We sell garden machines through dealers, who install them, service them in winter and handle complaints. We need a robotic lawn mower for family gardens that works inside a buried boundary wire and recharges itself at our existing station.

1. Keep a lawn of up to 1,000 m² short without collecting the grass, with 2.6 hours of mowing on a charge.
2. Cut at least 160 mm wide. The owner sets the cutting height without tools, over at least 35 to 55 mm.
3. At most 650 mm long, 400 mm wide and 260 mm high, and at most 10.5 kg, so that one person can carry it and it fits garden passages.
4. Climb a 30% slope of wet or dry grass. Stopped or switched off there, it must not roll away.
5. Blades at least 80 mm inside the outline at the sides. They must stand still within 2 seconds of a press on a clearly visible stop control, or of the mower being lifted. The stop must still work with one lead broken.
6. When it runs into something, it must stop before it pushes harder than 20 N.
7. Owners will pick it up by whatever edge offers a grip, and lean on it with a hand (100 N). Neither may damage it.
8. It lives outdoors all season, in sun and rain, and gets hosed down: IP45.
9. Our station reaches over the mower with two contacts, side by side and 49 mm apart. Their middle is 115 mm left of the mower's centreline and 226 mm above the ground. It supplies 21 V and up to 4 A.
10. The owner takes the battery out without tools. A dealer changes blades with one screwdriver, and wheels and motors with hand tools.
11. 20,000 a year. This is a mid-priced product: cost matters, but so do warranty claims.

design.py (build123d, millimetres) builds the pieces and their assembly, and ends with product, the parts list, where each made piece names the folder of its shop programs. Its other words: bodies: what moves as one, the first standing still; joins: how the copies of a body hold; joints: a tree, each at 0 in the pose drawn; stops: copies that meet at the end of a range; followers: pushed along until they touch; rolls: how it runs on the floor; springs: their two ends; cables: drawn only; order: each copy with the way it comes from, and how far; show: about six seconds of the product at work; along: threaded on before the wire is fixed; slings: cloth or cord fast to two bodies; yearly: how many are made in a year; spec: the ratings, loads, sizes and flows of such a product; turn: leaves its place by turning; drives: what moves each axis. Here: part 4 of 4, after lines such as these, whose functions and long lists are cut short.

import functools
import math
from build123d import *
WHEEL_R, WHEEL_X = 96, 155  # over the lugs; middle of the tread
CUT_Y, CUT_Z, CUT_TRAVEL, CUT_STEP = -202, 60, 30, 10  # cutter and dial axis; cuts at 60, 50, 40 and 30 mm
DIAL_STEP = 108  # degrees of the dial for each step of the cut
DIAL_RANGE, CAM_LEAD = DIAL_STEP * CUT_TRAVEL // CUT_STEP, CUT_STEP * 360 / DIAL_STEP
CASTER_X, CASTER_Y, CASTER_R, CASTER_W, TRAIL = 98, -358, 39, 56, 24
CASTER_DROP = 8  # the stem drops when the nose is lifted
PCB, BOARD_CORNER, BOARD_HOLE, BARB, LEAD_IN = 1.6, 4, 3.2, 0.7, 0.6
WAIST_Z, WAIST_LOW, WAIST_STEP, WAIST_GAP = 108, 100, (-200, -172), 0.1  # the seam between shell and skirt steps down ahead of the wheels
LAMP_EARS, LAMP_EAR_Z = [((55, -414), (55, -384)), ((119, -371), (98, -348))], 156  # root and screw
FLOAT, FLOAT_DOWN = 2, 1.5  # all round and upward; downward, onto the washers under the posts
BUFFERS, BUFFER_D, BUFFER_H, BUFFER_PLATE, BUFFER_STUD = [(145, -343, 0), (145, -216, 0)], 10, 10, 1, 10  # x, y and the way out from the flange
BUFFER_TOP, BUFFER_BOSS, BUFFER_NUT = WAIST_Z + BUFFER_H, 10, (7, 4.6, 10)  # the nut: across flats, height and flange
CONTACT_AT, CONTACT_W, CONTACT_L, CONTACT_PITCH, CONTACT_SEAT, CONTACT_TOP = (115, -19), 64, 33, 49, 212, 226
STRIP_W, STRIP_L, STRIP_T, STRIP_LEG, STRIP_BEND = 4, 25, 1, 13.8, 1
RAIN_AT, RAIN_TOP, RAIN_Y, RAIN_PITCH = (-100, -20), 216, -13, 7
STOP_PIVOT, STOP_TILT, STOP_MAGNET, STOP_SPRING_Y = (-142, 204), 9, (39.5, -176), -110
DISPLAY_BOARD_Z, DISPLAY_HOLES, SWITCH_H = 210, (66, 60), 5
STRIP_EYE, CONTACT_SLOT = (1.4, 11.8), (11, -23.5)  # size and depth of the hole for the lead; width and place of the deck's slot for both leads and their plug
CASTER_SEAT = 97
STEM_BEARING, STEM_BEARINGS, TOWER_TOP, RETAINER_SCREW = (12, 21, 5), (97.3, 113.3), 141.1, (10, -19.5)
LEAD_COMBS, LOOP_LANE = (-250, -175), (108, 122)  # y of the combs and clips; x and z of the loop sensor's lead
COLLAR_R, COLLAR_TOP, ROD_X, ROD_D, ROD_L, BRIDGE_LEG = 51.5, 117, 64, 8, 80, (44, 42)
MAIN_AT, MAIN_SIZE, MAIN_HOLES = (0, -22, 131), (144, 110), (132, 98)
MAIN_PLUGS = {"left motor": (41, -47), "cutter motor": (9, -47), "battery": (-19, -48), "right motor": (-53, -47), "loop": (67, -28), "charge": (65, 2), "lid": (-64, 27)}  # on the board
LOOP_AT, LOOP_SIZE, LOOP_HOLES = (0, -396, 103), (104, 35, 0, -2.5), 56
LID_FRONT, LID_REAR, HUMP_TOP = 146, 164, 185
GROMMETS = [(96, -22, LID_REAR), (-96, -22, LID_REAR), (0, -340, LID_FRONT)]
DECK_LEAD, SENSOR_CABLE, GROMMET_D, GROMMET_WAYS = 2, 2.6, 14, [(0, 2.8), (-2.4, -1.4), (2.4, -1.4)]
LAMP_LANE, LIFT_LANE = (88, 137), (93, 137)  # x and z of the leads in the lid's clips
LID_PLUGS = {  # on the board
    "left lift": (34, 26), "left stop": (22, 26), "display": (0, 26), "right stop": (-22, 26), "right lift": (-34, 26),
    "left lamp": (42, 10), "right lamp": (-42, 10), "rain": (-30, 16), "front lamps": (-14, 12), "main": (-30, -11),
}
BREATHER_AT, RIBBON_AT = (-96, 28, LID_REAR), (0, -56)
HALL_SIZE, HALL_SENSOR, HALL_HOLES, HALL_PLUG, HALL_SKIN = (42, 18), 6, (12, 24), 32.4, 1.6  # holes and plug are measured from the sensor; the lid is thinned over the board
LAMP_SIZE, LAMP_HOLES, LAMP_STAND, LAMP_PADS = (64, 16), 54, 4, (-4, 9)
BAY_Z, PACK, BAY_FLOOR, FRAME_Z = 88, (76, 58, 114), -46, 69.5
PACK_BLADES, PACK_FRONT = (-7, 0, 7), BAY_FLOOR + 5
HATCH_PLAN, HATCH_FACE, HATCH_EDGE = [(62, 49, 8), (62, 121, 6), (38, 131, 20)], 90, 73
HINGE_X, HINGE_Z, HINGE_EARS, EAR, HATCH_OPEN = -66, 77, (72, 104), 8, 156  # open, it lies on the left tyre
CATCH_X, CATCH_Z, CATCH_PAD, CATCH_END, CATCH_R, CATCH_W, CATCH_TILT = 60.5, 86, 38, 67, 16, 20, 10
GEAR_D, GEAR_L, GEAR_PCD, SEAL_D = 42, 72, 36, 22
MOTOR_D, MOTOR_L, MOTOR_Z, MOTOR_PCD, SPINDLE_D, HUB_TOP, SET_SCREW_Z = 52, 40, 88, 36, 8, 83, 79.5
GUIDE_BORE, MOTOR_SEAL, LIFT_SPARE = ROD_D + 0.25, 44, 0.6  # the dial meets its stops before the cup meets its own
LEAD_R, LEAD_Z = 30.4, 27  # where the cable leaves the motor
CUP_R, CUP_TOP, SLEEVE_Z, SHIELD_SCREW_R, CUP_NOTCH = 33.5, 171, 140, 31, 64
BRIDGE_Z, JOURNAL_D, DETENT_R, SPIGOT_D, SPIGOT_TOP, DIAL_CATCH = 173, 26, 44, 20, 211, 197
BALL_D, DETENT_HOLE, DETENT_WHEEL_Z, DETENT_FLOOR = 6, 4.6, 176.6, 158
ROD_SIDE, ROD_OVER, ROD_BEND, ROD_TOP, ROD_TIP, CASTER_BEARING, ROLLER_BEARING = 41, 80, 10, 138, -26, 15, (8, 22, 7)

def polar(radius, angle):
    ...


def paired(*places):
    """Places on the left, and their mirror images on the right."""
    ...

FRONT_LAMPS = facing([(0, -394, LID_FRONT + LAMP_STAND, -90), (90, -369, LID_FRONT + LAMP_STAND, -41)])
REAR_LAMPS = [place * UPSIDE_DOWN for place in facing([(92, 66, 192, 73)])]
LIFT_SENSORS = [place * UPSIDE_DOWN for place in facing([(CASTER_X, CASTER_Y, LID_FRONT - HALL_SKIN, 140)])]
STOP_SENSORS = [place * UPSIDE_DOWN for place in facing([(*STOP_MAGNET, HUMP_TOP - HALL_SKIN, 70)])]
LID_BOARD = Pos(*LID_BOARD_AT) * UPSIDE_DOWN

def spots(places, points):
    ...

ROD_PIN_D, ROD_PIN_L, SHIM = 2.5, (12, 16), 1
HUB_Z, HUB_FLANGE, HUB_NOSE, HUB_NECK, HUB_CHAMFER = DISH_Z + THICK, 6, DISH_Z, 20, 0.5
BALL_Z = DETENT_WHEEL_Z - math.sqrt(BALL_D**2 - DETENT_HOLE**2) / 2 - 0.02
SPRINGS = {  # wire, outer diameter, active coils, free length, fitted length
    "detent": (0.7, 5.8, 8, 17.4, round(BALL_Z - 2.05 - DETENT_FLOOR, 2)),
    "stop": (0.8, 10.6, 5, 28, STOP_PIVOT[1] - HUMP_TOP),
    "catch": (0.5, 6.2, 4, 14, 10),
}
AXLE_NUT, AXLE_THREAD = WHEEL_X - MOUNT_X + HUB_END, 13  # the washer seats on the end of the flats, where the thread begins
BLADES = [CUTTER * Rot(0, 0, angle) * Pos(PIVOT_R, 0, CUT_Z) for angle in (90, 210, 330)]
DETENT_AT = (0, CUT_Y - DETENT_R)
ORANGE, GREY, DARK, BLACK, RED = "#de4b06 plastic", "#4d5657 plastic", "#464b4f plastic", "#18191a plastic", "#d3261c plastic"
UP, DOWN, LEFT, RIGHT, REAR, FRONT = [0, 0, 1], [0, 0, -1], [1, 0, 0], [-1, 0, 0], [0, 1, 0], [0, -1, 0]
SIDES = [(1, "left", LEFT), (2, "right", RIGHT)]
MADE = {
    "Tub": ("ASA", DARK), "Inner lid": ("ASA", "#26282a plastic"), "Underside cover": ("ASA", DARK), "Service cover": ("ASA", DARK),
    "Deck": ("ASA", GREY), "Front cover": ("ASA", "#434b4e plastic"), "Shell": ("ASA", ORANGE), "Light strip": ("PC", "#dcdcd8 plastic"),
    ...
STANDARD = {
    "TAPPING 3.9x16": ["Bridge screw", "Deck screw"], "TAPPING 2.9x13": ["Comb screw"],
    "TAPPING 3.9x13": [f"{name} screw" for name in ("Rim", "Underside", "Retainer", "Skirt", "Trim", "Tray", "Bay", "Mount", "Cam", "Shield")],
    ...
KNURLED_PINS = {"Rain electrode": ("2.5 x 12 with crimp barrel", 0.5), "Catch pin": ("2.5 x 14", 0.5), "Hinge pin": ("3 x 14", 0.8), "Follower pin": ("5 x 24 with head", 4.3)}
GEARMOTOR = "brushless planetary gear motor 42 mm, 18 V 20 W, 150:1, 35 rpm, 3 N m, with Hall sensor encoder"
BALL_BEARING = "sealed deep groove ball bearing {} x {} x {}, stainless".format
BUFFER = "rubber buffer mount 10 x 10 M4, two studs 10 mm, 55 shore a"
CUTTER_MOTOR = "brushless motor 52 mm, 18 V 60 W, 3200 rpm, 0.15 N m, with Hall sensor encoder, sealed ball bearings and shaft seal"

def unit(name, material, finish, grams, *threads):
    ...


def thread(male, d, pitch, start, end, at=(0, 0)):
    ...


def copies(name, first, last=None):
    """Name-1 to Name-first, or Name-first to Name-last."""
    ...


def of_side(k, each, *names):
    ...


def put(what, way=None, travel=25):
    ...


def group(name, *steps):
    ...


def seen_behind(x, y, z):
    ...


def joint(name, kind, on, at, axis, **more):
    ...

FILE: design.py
def run(d, body, *corners):
    """Points and headings along straight runs, with a bend of 3.5 diameters at each corner."""
    corners = [Vector(c) for c in corners]
    ways = [(b - a).normalized() for a, b in zip(corners, corners[1:])]
    points = [(corners[0], ways[0])]
    for corner, before, after in zip(corners[1:], ways, ways[1:]):
        reach = 3.5 * d * math.tan(math.radians(before.get_angle(after)) / 2)
        points += [(corner - before * reach, before), (corner + after * reach, after)]
    points.append((corners[-1], ways[-1]))
    return [[body, [round(v, 2) for v in at], [round(v, 3) for v in way]] for (at, way), (last, _) in zip(points, [points[-1], *points]) if at is corners[0] or (at - last).dot(way) > 1]


def cable(d, colour, *corners):
    return {"d": d, "finish": f"{colour} rubber", "through": run(d, "frame", *corners)}


def drive_unit(k, side, way):
    inward = [-v for v in way]
    return [
        group(f"{side} drive", put(f"Motor mount-{k}"), put(f"Axle seal-{k}", inward), put(of_side(k, 1, "Wheel gearmotor", "Wheel gearmotor shaft"), inward, 60), put(of_side(k, 4, "Gearmotor washer"), way), put(of_side(k, 4, "Gearmotor screw"), way), put(f"Mount O-ring-{k}", inward, 85)),
        put(f"@{side} drive", way, 90),
        put(of_side(k, 4, "Mount screw"), way),
    ]


def caster_unit(k, side, _):
    a, b = 2 * k - 1, 2 * k
    bearing = lambda place, n: [f"{place} bearing outer-{n}", f"{place} bearing inner-{n}"]
    return [
        group(f"{side} roller", put(f"Caster wheel half-{a}"), put(f"Caster wheel half-{b}", RIGHT), put(bearing("Caster", a), LEFT), put(bearing("Caster", b), RIGHT)),
        group(f"{side} sleeve", put(f"Stem sleeve-{k}"), *(put(what, UP, 50) for what in (bearing("Stem", a), f"Stem spacer-{k}", bearing("Stem", b)))),
        group(
            f"{side} caster",
            put(f"Caster rod-{k}"),
            put(f"Lift magnet-{k}", UP),
            put(f"Roller pin-{k}", REAR),
            put(f"Roller shim-{k}", RIGHT, 60),
            put(f"@{side} roller", RIGHT, 65),
            put(f"Push-on ring-{k}", RIGHT),
            *(put(what, UP, 55) for what in (f"Stem retainer-{k}", f"@{side} sleeve")),
            put(f"Stem pin-{k}", RIGHT),
        ),
        put(f"@{side} caster", DOWN, 60),
        put(of_side(k, 2, "Retainer screw"), DOWN),
    ]


def wheel_unit(k, side, way):
    return [
        group(f"{side} tyred wheel", put(f"Wheel-{k}"), {"put": [f"Tyre-{k}"], "in_place": "poured"}),  # injected over the wheel
        put(f"@{side} tyred wheel", way, 60),
        *(put(f"{name}-{k}", way, 50) for name in ("Wheel washer", "Wheel nut", "Wheel ring", "Wheel cover")),
    ]


def at_plug(board, x, y, level):
    """The last two corners of a lead: clear of its plug at that height, and in it."""
    ((x, y, z),) = spots([board], [(x, y, PCB + 0.3)])
    return (x, y, level), (x, y, z)


def at_main(name, level, dx=0, dy=0):
    return at_plug(Pos(*MAIN_AT), MAIN_PLUGS[name][0] + dx, MAIN_PLUGS[name][1] + dy, level)


def at_lid(name, level, dx=0):
    return at_plug(LID_BOARD, LID_PLUGS[name][0] + dx, LID_PLUGS[name][1], level)


def at_lamp(board, side, level):
    return at_plug(board, LAMP_PADS[0], side * LAMP_PADS[1], level)


def through(grommet, way, top, bottom):
    return [(GROMMETS[grommet][0] + way[0], GROMMETS[grommet][1] + way[1], z) for z in (top, bottom)]


def along(lane, side):
    """Two corners of a lead, ahead of the combs or clips and behind them."""
    return [(side * lane[0], y, lane[1]) for y in (LEAD_COMBS[0] - 25, LEAD_COMBS[1] + 50)]


def charge_lead(side, colour, way):
    """From a contact's eye along the inside of the block, down through deck and lid, and round a service loop of 260 mm."""
    x, y, z = CONTACT_AT[0] - side * CONTACT_PITCH / 2, CONTACT_AT[1] + side * (STRIP_L - STRIP_T) / 2, CONTACT_TOP - STRIP_EYE[1]
    slot, (over, plug) = CONTACT_AT[0] + CONTACT_SLOT[1] - 1, at_main("charge", 156, 0, 1.5 * side - 1.5)
    to_slot = [(slot, y - 8, z)] if side > 0 else [(x - 6, y + 3, z), (slot, y + 3, z)]
    loop = [(101 - 2 * side, 2 * side - 116, 155), (82 + 2 * side, 2 * side - 116, 156), (82 + 2 * side, over[1], 156)]
    return cable(DECK_LEAD, colour, (x, y, z), *to_slot, (*to_slot[-1][:2], 195), *through(0, way, 180, 146), *loop, over, plug)


def cutter_lead():
    """Up inside the cup and out of its notch, then a hanging loop that takes up the lift."""
    on_cup = lambda r, z: Vector(0, CUT_Y, z) + polar(r, CUP_NOTCH)
    over, plug = at_main("cutter motor", LOOP_TOP)
    moving = run(MOTOR_CABLE, "cutter lift", on_cup(LEAD_R, MOTOR_Z + LEAD_Z), on_cup(LEAD_R, LOOP_TOP), on_cup(62, LOOP_TOP), on_cup(62, LOOP_TOP - 17))
    return {"d": MOTOR_CABLE, "finish": "black rubber", "through": moving + run(MOTOR_CABLE, "frame", (over[0], RISER_Y, LOOP_TOP - 22), (over[0], RISER_Y, LOOP_TOP), over, plug)}


MOTOR_CABLE, POWER_WIRE, FLAT_CABLE, RISER_Y, LOOP_TOP = 4.2, 2.4, 1, -100, 166
CABLES = [
    *(cable(d, colour, (x, BAY_FLOOR - 6, BAY_Z), (x, -70, BAY_Z), (x - 8, RISER_Y + 4, 112), (over[0], RISER_Y + 4, 162), over, plug)
      for d, colour, x in ((POWER_WIRE, "red", -5), (1.4, "yellow", 0), (POWER_WIRE, "black", 5)) for over, plug in [at_main("battery", 162, 0.8 * x)]),
    *(cable(MOTOR_CABLE, "black", (way[0] * 78, -GEAR_D / 2, WHEEL_R), (way[0] * 78, -60, WHEEL_R), (over[0], RISER_Y, 125), (over[0], RISER_Y, LOOP_TOP), over, plug)
      for _, side, way in SIDES for over, plug in [at_main(f"{side} motor", LOOP_TOP)]),
    cutter_lead(),
    cable(SENSOR_CABLE, "grey", *((0, LOOP_AT[1] + 10, z) for z in (LOOP_AT[2] + PCB + 0.3, LOOP_LANE[1])), *along(LOOP_LANE, 1), (92, -80, 134), (86, -52, 151), *at_main("loop", 151)),
    # The top's own leads, all plugged in on the bench
    *(cable(SENSOR_CABLE, "grey", *at_plug(place, HALL_PLUG, 0, 127)[::-1], *along(LIFT_LANE, way[0]), (way[0] * 72, -92, 148), (way[0] * 64, -60, 157), *at_lid(f"{side} lift", 156)) for place, (_, side, way) in zip(LIFT_SENSORS, SIDES)),
    *(cable(SENSOR_CABLE, "grey", *at_plug(place, HALL_PLUG, 0, 165)[::-1], (way[0] * 30, -112, 172), (way[0] * 28, -74, 172), (way[0] * 26, -56, 156), *at_lid(f"{side} stop", 156)) for place, (_, side, way) in zip(STOP_SENSORS, SIDES)),
    cable(DECK_LEAD, "black", *at_lid("front lamps", 152)[::-1], (-30, -44, 152), (-42, -112, 150), *along(LAMP_LANE, -1)[::-1], (-40, -312, 130), *through(2, (0, 0), 130, 160), *at_lamp(FRONT_LAMPS[2], -1, 160)),
    *(cable(DECK_LEAD, "black", *at_lamp(FRONT_LAMPS[0], side, 160)[::-1], (side * LAMP_EARS[0][1][0], LAMP_EARS[0][1][1] + 10, 160), *at_lamp(place, -side, 160)) for place, side in zip(FRONT_LAMPS[1:], (1, -1))),
    *(cable(DECK_LEAD, "black", *at_lamp(place, way[0], 180)[::-1], *through(k - 1, GROMMET_WAYS[0], 180, 150), *at_lid(f"{side} lamp", 150)) for place, (k, side, way) in zip(REAR_LAMPS, SIDES)),
    *(cable(DECK_LEAD, "white", *((RAIN_AT[0] + side * RAIN_PITCH / 2, RAIN_Y, z) for z in (RAIN_TOP - 10.5, 198)), *through(1, way, 188, 147.5 + 1.5 * side), *at_lid("rain", 147.5 + 1.5 * side, -side)) for side, way in zip((-1, 1), GROMMET_WAYS[1:])),
    cable(1.2, "grey", *((*RIBBON_AT, z) for z in (DISPLAY_BOARD_Z - PCB - 0.3, 160)), *at_lid("display", 160)),
    # The two leads between top and tub; their loops let the top stand beside it
    cable(FLAT_CABLE, "grey", *at_lid("main", 157)[::-1], *((95, MAIN_AT[1] + MAIN_PLUGS["lid"][1], z) for z in (157, 149)), *at_main("lid", 149)),
    *(charge_lead(*lead) for lead in zip((1, -1), ("red", "black"), GROMMET_WAYS[1:])),
]

product = {
    "name": "Robotic lawn mower",
    "yearly": 20000,
    "pieces": {
        **{name: {"folder": name.lower().replace(" ", "_"), "material": material, "finish": finish} for name, (material, finish) in MADE.items()},
        **{name: {"bought": size} for size, names in STANDARD.items() for name in names},
        **{name: unit(f"knurled pin {size}, stainless", "stainless steel 304", "stainless steel", grams) for name, (size, grams) in KNURLED_PINS.items()},
        **{f"{name} washer": unit("sealing washer 4.2 x 9 x 1.5, stainless with bonded EPDM", "stainless steel 304", "stainless steel", 0.4) for name in ("Deck", "Gearmotor")},
        "Guide rod": {"bought": "ISO2338 8x80", "finish": "stainless steel"},
        "Wheel gearmotor": unit(GEARMOTOR, "steel", "zinc steel", 570, *(thread(False, 4, 0.7, 0, -8, polar(GEAR_PCD / 2, a)) for a in (0, 90, 180, 270))),
        "Wheel gearmotor shaft": unit(GEARMOTOR, "steel", "steel", 80, thread(True, 8, 1.25, AXLE_NUT, AXLE_NUT + AXLE_THREAD)),
        "Cutter motor": unit(CUTTER_MOTOR, "steel", "zinc steel", 330, *(thread(False, 4, 0.7, 0, 7, polar(MOTOR_PCD / 2, a)) for a in (0, 90, 180, 270))),
        "Cutter motor rotor": unit(CUTTER_MOTOR, "steel", "steel", 100, thread(False, 4, 0.7, HUB_NOSE - MOTOR_Z, HUB_NOSE - MOTOR_Z + 9)),
        **{
            f"{place} bearing {part}": unit(BALL_BEARING(*size), "stainless steel 420", "stainless steel", grams)
            for place, size, masses in (("Caster", ROLLER_BEARING, (7, 5)), ("Stem", STEM_BEARING, (3.5, 2.5))) for part, grams in zip(("outer", "inner"), masses)
        },
        "Battery pack": unit("lithium-ion battery pack 18 V 6 Ah, 108 Wh, with protection circuit and thermistor", "ABS", BLACK, 700),
        "Battery socket": unit("battery blade socket, 3 poles, 20 A, with leads", "PA6", BLACK, 14),
        "Rim seal": unit("round sponge cord seal 5 mm, closed-cell EPDM foam, endless", "foam", "black foam", 14),
        "Axle seal": unit("rotary shaft seal 12 x 22 x 7, type A, nbr", "rubber", "black rubber", 4.1),
        "Dial seal": unit("V-ring seal VA-20, nbr", "rubber", "black rubber", 1.6),
        "Grommet": unit("slit sealing grommet for a 14 mm hole, 4 mm panel, three leads of 2 mm", "rubber EPDM", "black rubber", 1.8),
        "Front grommet": unit("slit sealing grommet for a 14 mm hole, 4 mm panel, one lead of 2 mm", "rubber EPDM", "black rubber", 1.9),
        "Breather": unit("screw-in breather vent M12 x 1.5 with PTFE membrane and sealing ring, IP67", "PA6", BLACK, 2.4, thread(True, 12, 1.5, 0, -10)),
        "Breather nut": unit("lock nut M12 x 1.5 for glands and vents", "PA6", BLACK, 0.8, thread(False, 12, 1.5, 0, 5)),
        "Push-on ring": unit("toothed push-on retaining washer 8 mm, stainless", "stainless steel 304", "stainless steel", 0.5),
        "Roller shim": unit("shim ring 8 x 12 x 1, stainless", "stainless steel 304", "stainless steel", 0.5),
        "Stem spacer": unit("spacer sleeve 12.2 x 14 x 11, stainless", "stainless steel 304", "stainless steel", 3.2),
        **{f"{place} pin": unit(f"slotted spring pin ISO 8752 2.5 x {length}, stainless", "stainless steel 304", "stainless steel", length / 40) for place, length in zip(("Roller", "Stem"), ROD_PIN_L)},
        "Hub washer": unit("large washer ISO 7093 M4, stainless", "stainless steel 304", "stainless steel", 0.8),
        **{f"Buffer {end} plate": unit(BUFFER, "steel", "zinc steel", 1.5, thread(True, 4, 0.7, 0, -BUFFER_STUD)) for end in ("upper", "lower")},
        "Buffer rubber": unit(BUFFER, "rubber", "black rubber", 0.7),
        "Buffer nut": unit("flange nut M4, smooth, class 8, zinc plated, with thread lock", "steel", "zinc steel", 1.5, thread(False, 4, 0.7, 0, BUFFER_NUT[1])),
        "Skirt washer": unit("large or penny washer M4, 16 x 1.2, stainless", "stainless steel 304", "stainless steel", 1.8),
        "Blade screw": unit("mower blade shoulder screw M4 x 6, cross recess, stainless, with thread lock", "stainless steel 304", "stainless steel", 1.6, thread(True, 4, 0.7, 0, -6)),
    },
    "bodies": {
        "frame": ["Tub-1"],
        **{f"{side} wheel": of_side(k, 1, "Wheel gearmotor shaft", "Wheel", "Tyre", "Wheel washer", "Wheel nut", "Wheel ring", "Wheel cover") for k, side, _ in SIDES},
        **{f"{side} swivel": of_side(k, 1, "Stem sleeve", "Stem spacer") + of_side(k, 2, "Stem bearing inner") for k, side, _ in SIDES},
        **{f"{side} stem": of_side(k, 1, "Caster rod", "Roller pin", "Stem pin", "Roller shim", "Push-on ring", "Lift magnet") + of_side(k, 2, "Caster bearing inner") for k, side, _ in SIDES},
        **{f"{side} caster wheel": of_side(k, 2, "Caster wheel half", "Caster bearing outer") for k, side, _ in SIDES},
        "dial": ["Height dial-1", "Detent wheel-1", "Lift cam-1", "Cam screw-1", "Dial seal-1"],
        "detent": ["Detent ball-1"],
        "cutter lift": ["Motor cup-1", "Motor O-ring-1", "Cutter motor-1", "Cutter shield-1", *copies("Follower pin", 2), *copies("Cutter motor screw", 4), *copies("Shield screw", 4)],
        "disc": ["Cutter motor rotor-1", "Disc hub-1", "Hub set screw-1", "Hub washer-1", "Hub screw-1", "Cutting disc-1", *copies("Disc screw", 3), *copies("Blade insert", 3), *copies("Blade screw", 3)],
        **{f"blade {k}": [f"Blade-{k}"] for k in (1, 2, 3)},
        "body": ["Skirt-1", "Comb-1", "Shell-1", "Light strip-1", "Bump magnet-1", *copies("Comb screw", 5), *copies("Light strip screw", 4), *copies("Buffer lower plate", 4), *copies("Buffer nut", 4)],
        "stop bar": ["Stop bar-1", *copies("Stop magnet", 2)],
        "hatch": ["Battery hatch-1", *copies("Catch pin", 2)],
        "catch": ["Hatch catch-1"],
        "battery": ["Battery pack-1"],
    },
    "joins": [
        ["Shell-1", "Skirt-1", "snap"], ["Front cover-1", "Deck-1", "snap"], ["Height dial-1", "Detent wheel-1", "snap"],
        ["Display window-1", "Deck-1", "glue"], ["Keypad-1", "Display window-1", "glue"],
        *([f"{name} gasket-1", host, "glue"] for name, host in (("Hatch", "Battery bay-1"), ("Bay", "Battery bay-1"), ("Display", "Inner lid-1"), ("Underside", "Underside cover-1"), ("Service", "Service cover-1"))),
        ["Dial seal-1", "Detent wheel-1", "press"],
        *([grommet, "Inner lid-1", "snap"] for grommet in [*copies("Grommet", 2), "Front grommet-1"]),
        *([strip, "Contact block-1", "overmould"] for strip in copies("Charging contact", 2)),
        *([magnet, "Stop bar-1", "glue"] for magnet in copies("Stop magnet", 2)),
        ["Bump magnet-1", "Skirt-1", "glue"],
        *([insert, host, "press"] for name, count, host in (("Blade", 3, "Cutting disc-1"), ("Buffer", 4, "Inner lid-1")) for insert in copies(f"{name} insert", count)),  # knurled and set hot
        *([f"{name}-{k}", host, "press"] for k in (1, 2) for name, host in (("Guide rod", "Tub-1"), ("Follower pin", "Motor cup-1"), ("Rain electrode", "Rain sensor holder-1"), ("Hinge pin", "Battery bay-1"), ("Catch pin", "Battery hatch-1"))),
        *([f"{a}-{k}", f"{b}-{k}", how] for k in (1, 2) for a, b, how in (("Axle seal", "Motor mount", "press"), ("Tyre", "Wheel", "overmould"), ("Wheel cover", "Wheel", "snap"), ("Push-on ring", "Caster rod", "press"))),  # the ring's teeth bite deeper than drawn
        *([f"Caster wheel half-{2 * k - 1}", f"Caster wheel half-{2 * k}", "weld"] for k in (1, 2)),  # by ultrasound; the ridge that melts is not drawn
        *([f"Caster bearing outer-{k}", f"Caster wheel half-{k}", "press"] for k in range(1, 5)),
        *([f"Stem bearing outer-{2 * k}", "Tub-1", "press"] for k in (1, 2)),
        *([ring_copy, f"Stem sleeve-{k}", "press"] for k in (1, 2) for ring_copy in of_side(k, 2, "Stem bearing inner")),
        *([f"{name}-{k}", f"Caster rod-{k}", how] for k in (1, 2) for name, how in (("Roller pin", "press"), ("Stem pin", "press"), ("Lift magnet", "glue"))),
    ],
    "joints": [
        *(joint(f"{side} wheel", "hinge", "frame", (way[0] * WHEEL_X, 0, WHEEL_R), LEFT) for _, side, way in SIDES),
        *(joint(f"{side} swivel", "hinge", "frame", (way[0] * CASTER_X, CASTER_Y, CASTER_SEAT), UP) for _, side, way in SIDES),
        *(joint(f"{side} stem", "slide", f"{side} swivel", (way[0] * CASTER_X, CASTER_Y, CASTER_SEAT), UP, range=[-CASTER_DROP, 0], holds_by="load", lifted=True) for _, side, way in SIDES),
        *(joint(f"{side} caster wheel", "hinge", f"{side} stem", (way[0] * CASTER_X, CASTER_Y + TRAIL, CASTER_R), LEFT) for _, side, way in SIDES),
        joint("dial", "hinge", "frame", (0, CUT_Y, BRIDGE_Z), DOWN, range=[0, DIAL_RANGE], holds_by=["Detent ball-1", "Detent wheel-1"]),
        joint("detent", "slide", "frame", (*DETENT_AT, BALL_Z), UP, range=[-1.2, 0]),
        joint("cutter lift", "slide", "frame", (ROD_X, CUT_Y, CUP_TOP), UP, range=[-CUT_TRAVEL - LIFT_SPARE, LIFT_SPARE]),
        joint("disc", "hinge", "cutter lift", (0, CUT_Y, MOTOR_Z), DOWN),
        *(joint(f"blade {k}", "hinge", "disc", tuple(place.position), UP) for k, place in enumerate(BLADES, 1)),
        joint("body", "slide", "frame", (0, (BUFFERS[0][1] + BUFFERS[1][1]) / 2, WAIST_Z), REAR, range=[-FLOAT, FLOAT]),  # on its buffers it also gives sideways, up and down
        joint("stop bar", "hinge", "frame", (0, *STOP_PIVOT), RIGHT, range=[0, STOP_TILT]),
        joint("hatch", "hinge", "frame", seen_behind(HINGE_X, BAY_Z, HINGE_Z), DOWN, range=[0, HATCH_OPEN], after={"catch": CATCH_TILT}, holds_by=["Hatch catch-1", "Battery bay-1"]),
        joint("catch", "hinge", "hatch", seen_behind(CATCH_X, BAY_Z, CATCH_Z), DOWN, range=[0, CATCH_TILT]),
        joint("battery", "slide", "frame", seen_behind(0, BAY_Z, PACK_FRONT), REAR, range=[0, 140], after={"hatch": HATCH_OPEN}, comes_out=True),
    ],
    "stops": [
        {"joint": "dial", "at": 0, "between": ["Detent wheel-1", "Lift bridge-1"]},
        {"joint": "dial", "at": DIAL_RANGE, "between": ["Detent wheel-1", "Lift bridge-1"]},
        {"joint": "cutter lift", "at": LIFT_SPARE, "between": ["Motor cup-1", "Lift bridge-1"]},
        {"joint": "cutter lift", "at": -CUT_TRAVEL - LIFT_SPARE, "between": ["Motor cup-1", "Tub-1"]},
        {"joint": "body", "at": FLOAT, "between": ["Skirt-1", "Tub-1"]},
        {"joint": "body", "at": -FLOAT, "between": ["Skirt-1", "Inner lid-1"]},
        {"joint": "stop bar", "at": 0, "between": ["Stop bar-1", "Inner lid-1"]},
        {"joint": "stop bar", "at": STOP_TILT, "between": ["Stop bar-1", "Inner lid-1"]},
        {"joint": "hatch", "at": HATCH_OPEN, "between": ["Battery hatch-1", "Tyre-1"]},
        *({"joint": f"{side} stem", "at": 0, "between": [f"Stem pin-{k}", f"Stem sleeve-{k}"]} for k, side, _ in SIDES),
        *({"joint": f"{side} stem", "at": -CASTER_DROP, "between": [f"Stem pin-{k}", f"Stem bearing inner-{2 * k}"]} for k, side, _ in SIDES),
    ],
    "followers": [
        {"joint": "cutter lift", "between": ["Follower pin-1", "Lift cam-1"], "toward": -1},  # the second pin, under the ramp, also draws the cup down
        {"joint": "detent", "between": ["Detent ball-1", "Detent wheel-1"], "toward": 1},
    ],
    "springs": [
        {"copy": "Detent spring-1", "from": ["frame", [*DETENT_AT, DETENT_FLOOR]], "to": ["detent", [*DETENT_AT, DETENT_FLOOR + SPRINGS["detent"][-1]]]},
        {"copy": "Stop spring-1", "from": ["frame", [0, STOP_SPRING_Y, HUMP_TOP]], "to": ["stop bar", [0, STOP_SPRING_Y, STOP_PIVOT[1]]]},
        *({"copy": f"Buffer rubber-{k}", "from": ["frame", [x, y, BUFFER_TOP - BUFFER_PLATE]], "to": ["body", [x, y, WAIST_Z + BUFFER_PLATE]]} for k, (x, y, _) in enumerate(paired(*BUFFERS), 1)),
        {"copy": "Catch spring-1", "from": ["hatch", seen_behind(CATCH_PAD, BAY_Z, HATCH_FACE - 12.5)], "to": ["catch", seen_behind(CATCH_PAD, BAY_Z, HATCH_FACE - 2.5)]},
    ],
    "slings": [["Bellows-1", "frame", "cutter lift"]],  # a boot clamped to both; it unfolds and never comes taut
    "drives": [
        *({"joint": f"{side} wheel", "by": of_side(k, 1, "Wheel gearmotor", "Wheel gearmotor shaft"), "rated": 3, "peak": 4.5, "speed": 210, "brake": False} for k, side, _ in SIDES),
        {"joint": "disc", "by": ["Cutter motor-1", "Cutter motor rotor-1"], "rated": 0.15, "peak": 0.22, "speed": 3200 * 6, "brake": False},
    ],
    "rolls": {"along": FRONT, "wheels": [*([f"{side} wheel", f"Tyre-{k}"] for k, side, _ in SIDES), *([f"{side} caster wheel", *of_side(k, 2, "Caster wheel half")] for k, side, _ in SIDES)]},
    # Supply rails:
    #   VBAT 18 V (15 to 21): from the pack through the battery socket, a 10 A fuse and the main switch; feeds three MOSFET motor bridges (5 A each).
    #     The switch is two MOSFETs back to back, which also block a reversed pack; the power key closes it and the processor holds it. Off, nothing is fed.
    #   Charge 21 V 4 A, limited by the dock: from the two deck contacts through a 6.3 A fuse and a MOSFET's diode to VBAT, so that the dock also wakes a flat mower.
    #     The processor reads the current at a shunt, and ends the charge by opening the main switch.
    #   +12 V 0.5 A: regulator on the main board; feeds the gate drivers of the bridges.
    #   +5 V 1 A: step-down converter on the main board; feeds the display board, the motors' Hall sensors and, through two current-limited switches on the lid board, the lamps.
    #   +3.3 V 0.3 A: regulator on the main board; feeds the processor, the radio, the tilt sensor, the Hall sensor boards and the loop sensor board.
    # Wheel motors (1.1 A, 1.7 A peak) and cutter motor (3.3 A, 5 A peak): one bridge each, with a current amplifier; phases and Hall encoder share one 8-core cable.
    # Bump and body lift: a three-axis Hall sensor on the loop sensor board (3.3 V, 3 mA) follows the floating body's magnet, on the tilt sensor's I2C bus through the loop board's 6-core cable.
    # Pushed aside by 0.5 mm, the mower stops and backs off; raised at the nose by 0.6 mm, or with the magnet or the sensor lost, the processor stops the wheels and brakes the disc.
    # The wheels' current, at 1 V an ampere, and the tilt sensor are the second channel, and read what the wheels or the tail run into.
    # Stop bar: two Hall sensor boards; either one, or a broken lead, clears a latch that only the start key sets again. The latch blocks the wheels' pulses at once:
    # their lower switches short the windings and brake the mower. It cuts the cutter's bridge a second later; in that second the processor brakes the disc, which takes 0.6 s.
    # Lift: one Hall sensor board over each caster; with both casters dropped, a gate cuts the cutter's bridge in the same way.
    # Boundary wire: the loop sensor board in the nose. Rain: two electrodes on an analogue input. Display and keys: the display board on a flat cable.
    # A cable of several cores is drawn as one strand, and without its plugs
    "cables": CABLES,
    "order": [
        put("Tub-1"),
        group("underside cover", put("Underside cover-1"), put("Underside gasket-1", UP)),
        put("@underside cover", DOWN),
        put(copies("Underside screw", 4), DOWN),
        *(step for side in SIDES for step in caster_unit(*side)),
        *(step for side in SIDES for step in drive_unit(*side)),
        put(copies("Guide rod", 2), UP, 30),
        put("Bellows-1", UP, 60),
        put("Bellows ring-1", UP, 70),
        group("lift head", put("Lift bridge-1"), put("Detent spring-1", UP), put("Detent ball-1", UP), put("Detent wheel-1", UP), put("Lift cam-1", DOWN, 60), put("Cam screw-1", DOWN, 60)),
        group(  # it also comes out as one; off the rods, the head turns on past the end of its ramp and lifts out of the cup
            "cutter",
            put("Motor cup-1"),
            put("Motor O-ring-1", UP, 100),
            put(["Cutter motor-1", "Cutter motor rotor-1"], UP, 110),
            *(put(what, DOWN) for what in (copies("Cutter motor screw", 4), "Disc hub-1", "Hub washer-1", "Hub screw-1")),
            put("Hub set screw-1", LEFT),
            put("@lift head", UP, 60),
            put(copies("Follower pin", 2), REAR, 30),
        ),
        put("@cutter", UP, 115),
        put(copies("Bridge screw", 4), UP, 75),
        group("bay", put("Battery bay-1"), put("Battery socket-1", REAR, 130), put(copies("Socket screw", 2), REAR, 130), put("Bay gasket-1", FRONT, 130), put("Hatch gasket-1", REAR)),
        put("@bay", REAR, 150),  # its leads are plugged in with the motors', while the tub is open
        put(copies("Bay screw", 4), REAR),
        put("Loop sensor board-1", UP),
        put(copies("Loop board screw", 2), UP),
        put("Board tray-1", UP, 100),
        put(copies("Tray screw", 4), UP, 80),
        put("Main board-1", UP, 30),
        put(copies("Main board screw", 4), UP),
        put("Rim seal-1", UP),
        group(
            "deck",
            put("Deck-1"),
            group("window", put("Display window-1"), put("Keypad-1", DOWN)),
            put("@window", UP),
            put("Display board-1", DOWN, 40),
            put(copies("Display screw", 4), DOWN, 40),
            group("rain sensor", put("Rain sensor holder-1"), put(copies("Rain electrode", 2), DOWN)),
            put("@rain sensor", DOWN, 40),
            put("Rain sensor screw-1", DOWN),
            group("contacts", put("Contact block-1"), put(copies("Charging contact", 2), UP)),  # they come out of the mould as one
            put("@contacts", UP),
            put(copies("Contact screw", 2), DOWN),
            put(copies("Lamp board", 4, 5), DOWN),
            put(copies("Lamp board screw", 7, 10), DOWN),
            put("Rear lens-1", DOWN),
            put(copies("Rear lens screw", 4), DOWN),
            put("Front cover-1", UP),
            group("stop", put("Stop bar-1"), put(copies("Stop magnet", 2), DOWN)),
            put("@stop", DOWN, 60),
        ),
        group(
            "top",
            put("Inner lid-1"),
            put(copies("Buffer insert", 4), DOWN),
            put(copies("Hall sensor board", 4), DOWN, 50),
            put(copies("Hall board screw", 8), DOWN, 50),
            put("Lid board-1", DOWN, 50),
            put(copies("Lid board screw", 4), DOWN, 50),
            put(copies("Lamp board", 3), UP),
            put(copies("Lamp board screw", 6), UP),
            put([*copies("Grommet", 2), "Front grommet-1", "Breather-1", "Display gasket-1", "Stop spring-1"], UP),
            put("Breather nut-1", DOWN),
            put("@deck", UP, 50),
            put(copies("Deck washer", 8), DOWN, 60),
            put(copies("Deck screw", 8), DOWN, 60),
        ),
        put("@top", UP, 110),  # the flat cable and the charge lead are plugged in first, while the top stands on edge beside the tub
        put(copies("Rim screw", 15), DOWN),
        put("Dial seal-1", UP, 35),
        put("Height dial-1", UP, 35),
        *(put(of_side(k, 1, "Buffer upper plate", "Buffer rubber", "Buffer lower plate"), DOWN) for k in range(1, 5)),
        group("skirt", put("Skirt-1"), put("Bump magnet-1", UP), put("Comb-1", DOWN), put(copies("Comb screw", 5), DOWN)),
        {"put": ["@skirt"], "path": [[0, 0, -18], [4, 0, 0], [0, 0, -102]]},  # past the left caster's rod
        *(put(copies(name, 4), DOWN) for name in ("Buffer nut", "Skirt washer", "Skirt screw")),
        group("shell", put("Shell-1"), put("Light strip-1", FRONT, 110), put(copies("Light strip screw", 4), DOWN)),
        put("@shell", UP, 150),
        put("Battery pack-1", REAR, 140),
        put("Battery hatch-1", REAR, 30),
        put("Hinge pin-1", DOWN, 20),
        put("Hinge pin-2", UP, 20),
        put("Catch spring-1", REAR),
        {**put("Hatch catch-1", REAR, 30), "turn": {"at": seen_behind(CATCH_X, BAY_Z, CATCH_Z), "axis": DOWN, "angle": CATCH_TILT}},
        put("Catch pin-1", DOWN, 18),
        put("Catch pin-2", UP, 18),
        group("service cover", put("Service cover-1"), put("Service gasket-1", FRONT)),
        put("@service cover", REAR),
        put(copies("Service screw", 4), REAR),
        {"put": ["Rear trim-1"], "path": [[0, 5, 0], [0, 0, -13], [0, 45, 0]]},  # its lip is hooked in under the lens
        put(copies("Trim screw", 4), REAR, 40),

        *(step for side in SIDES for step in wheel_unit(*side)),
        put("Cutter shield-1", DOWN, 45),
        put(copies("Shield screw", 4), DOWN),
        group("bladed disc", put("Cutting disc-1"), put(copies("Blade insert", 3), DOWN), put(copies("Blade", 3), DOWN), put(copies("Blade screw", 3), DOWN)),
        put("@bladed disc", DOWN),
        put(copies("Disc screw", 3), DOWN),
    ],
    "show": [
        {"move": {"dial": 2 * DIAL_STEP}, "seconds": 1.2},
        {"light": True, "seconds": 0.3},
        {"move": {"roll": 500, "disc": 2880}, "seconds": 2.5, "steady": True},
        {"move": {"body": FLOAT}, "seconds": 0.2},
        {"move": {"body": 0, "roll": 440}, "seconds": 0.4},
        {"move": {"left wheel": 120, "right wheel": -120, "left swivel": -90, "right swivel": -90, "disc": 4320}, "seconds": 1.4},
        {"move": {"stop bar": STOP_TILT}, "seconds": 0.3},
        {"move": {"stop bar": 0}, "seconds": 0.3},
    ],
    "spec": {"size": [562, 360, 230], "grams": 9300, "volts": 18, "watts": 34, "ip": 45, "run_hours": 2.6, "rpm": 3200, "use": "outdoor, wet"},
}
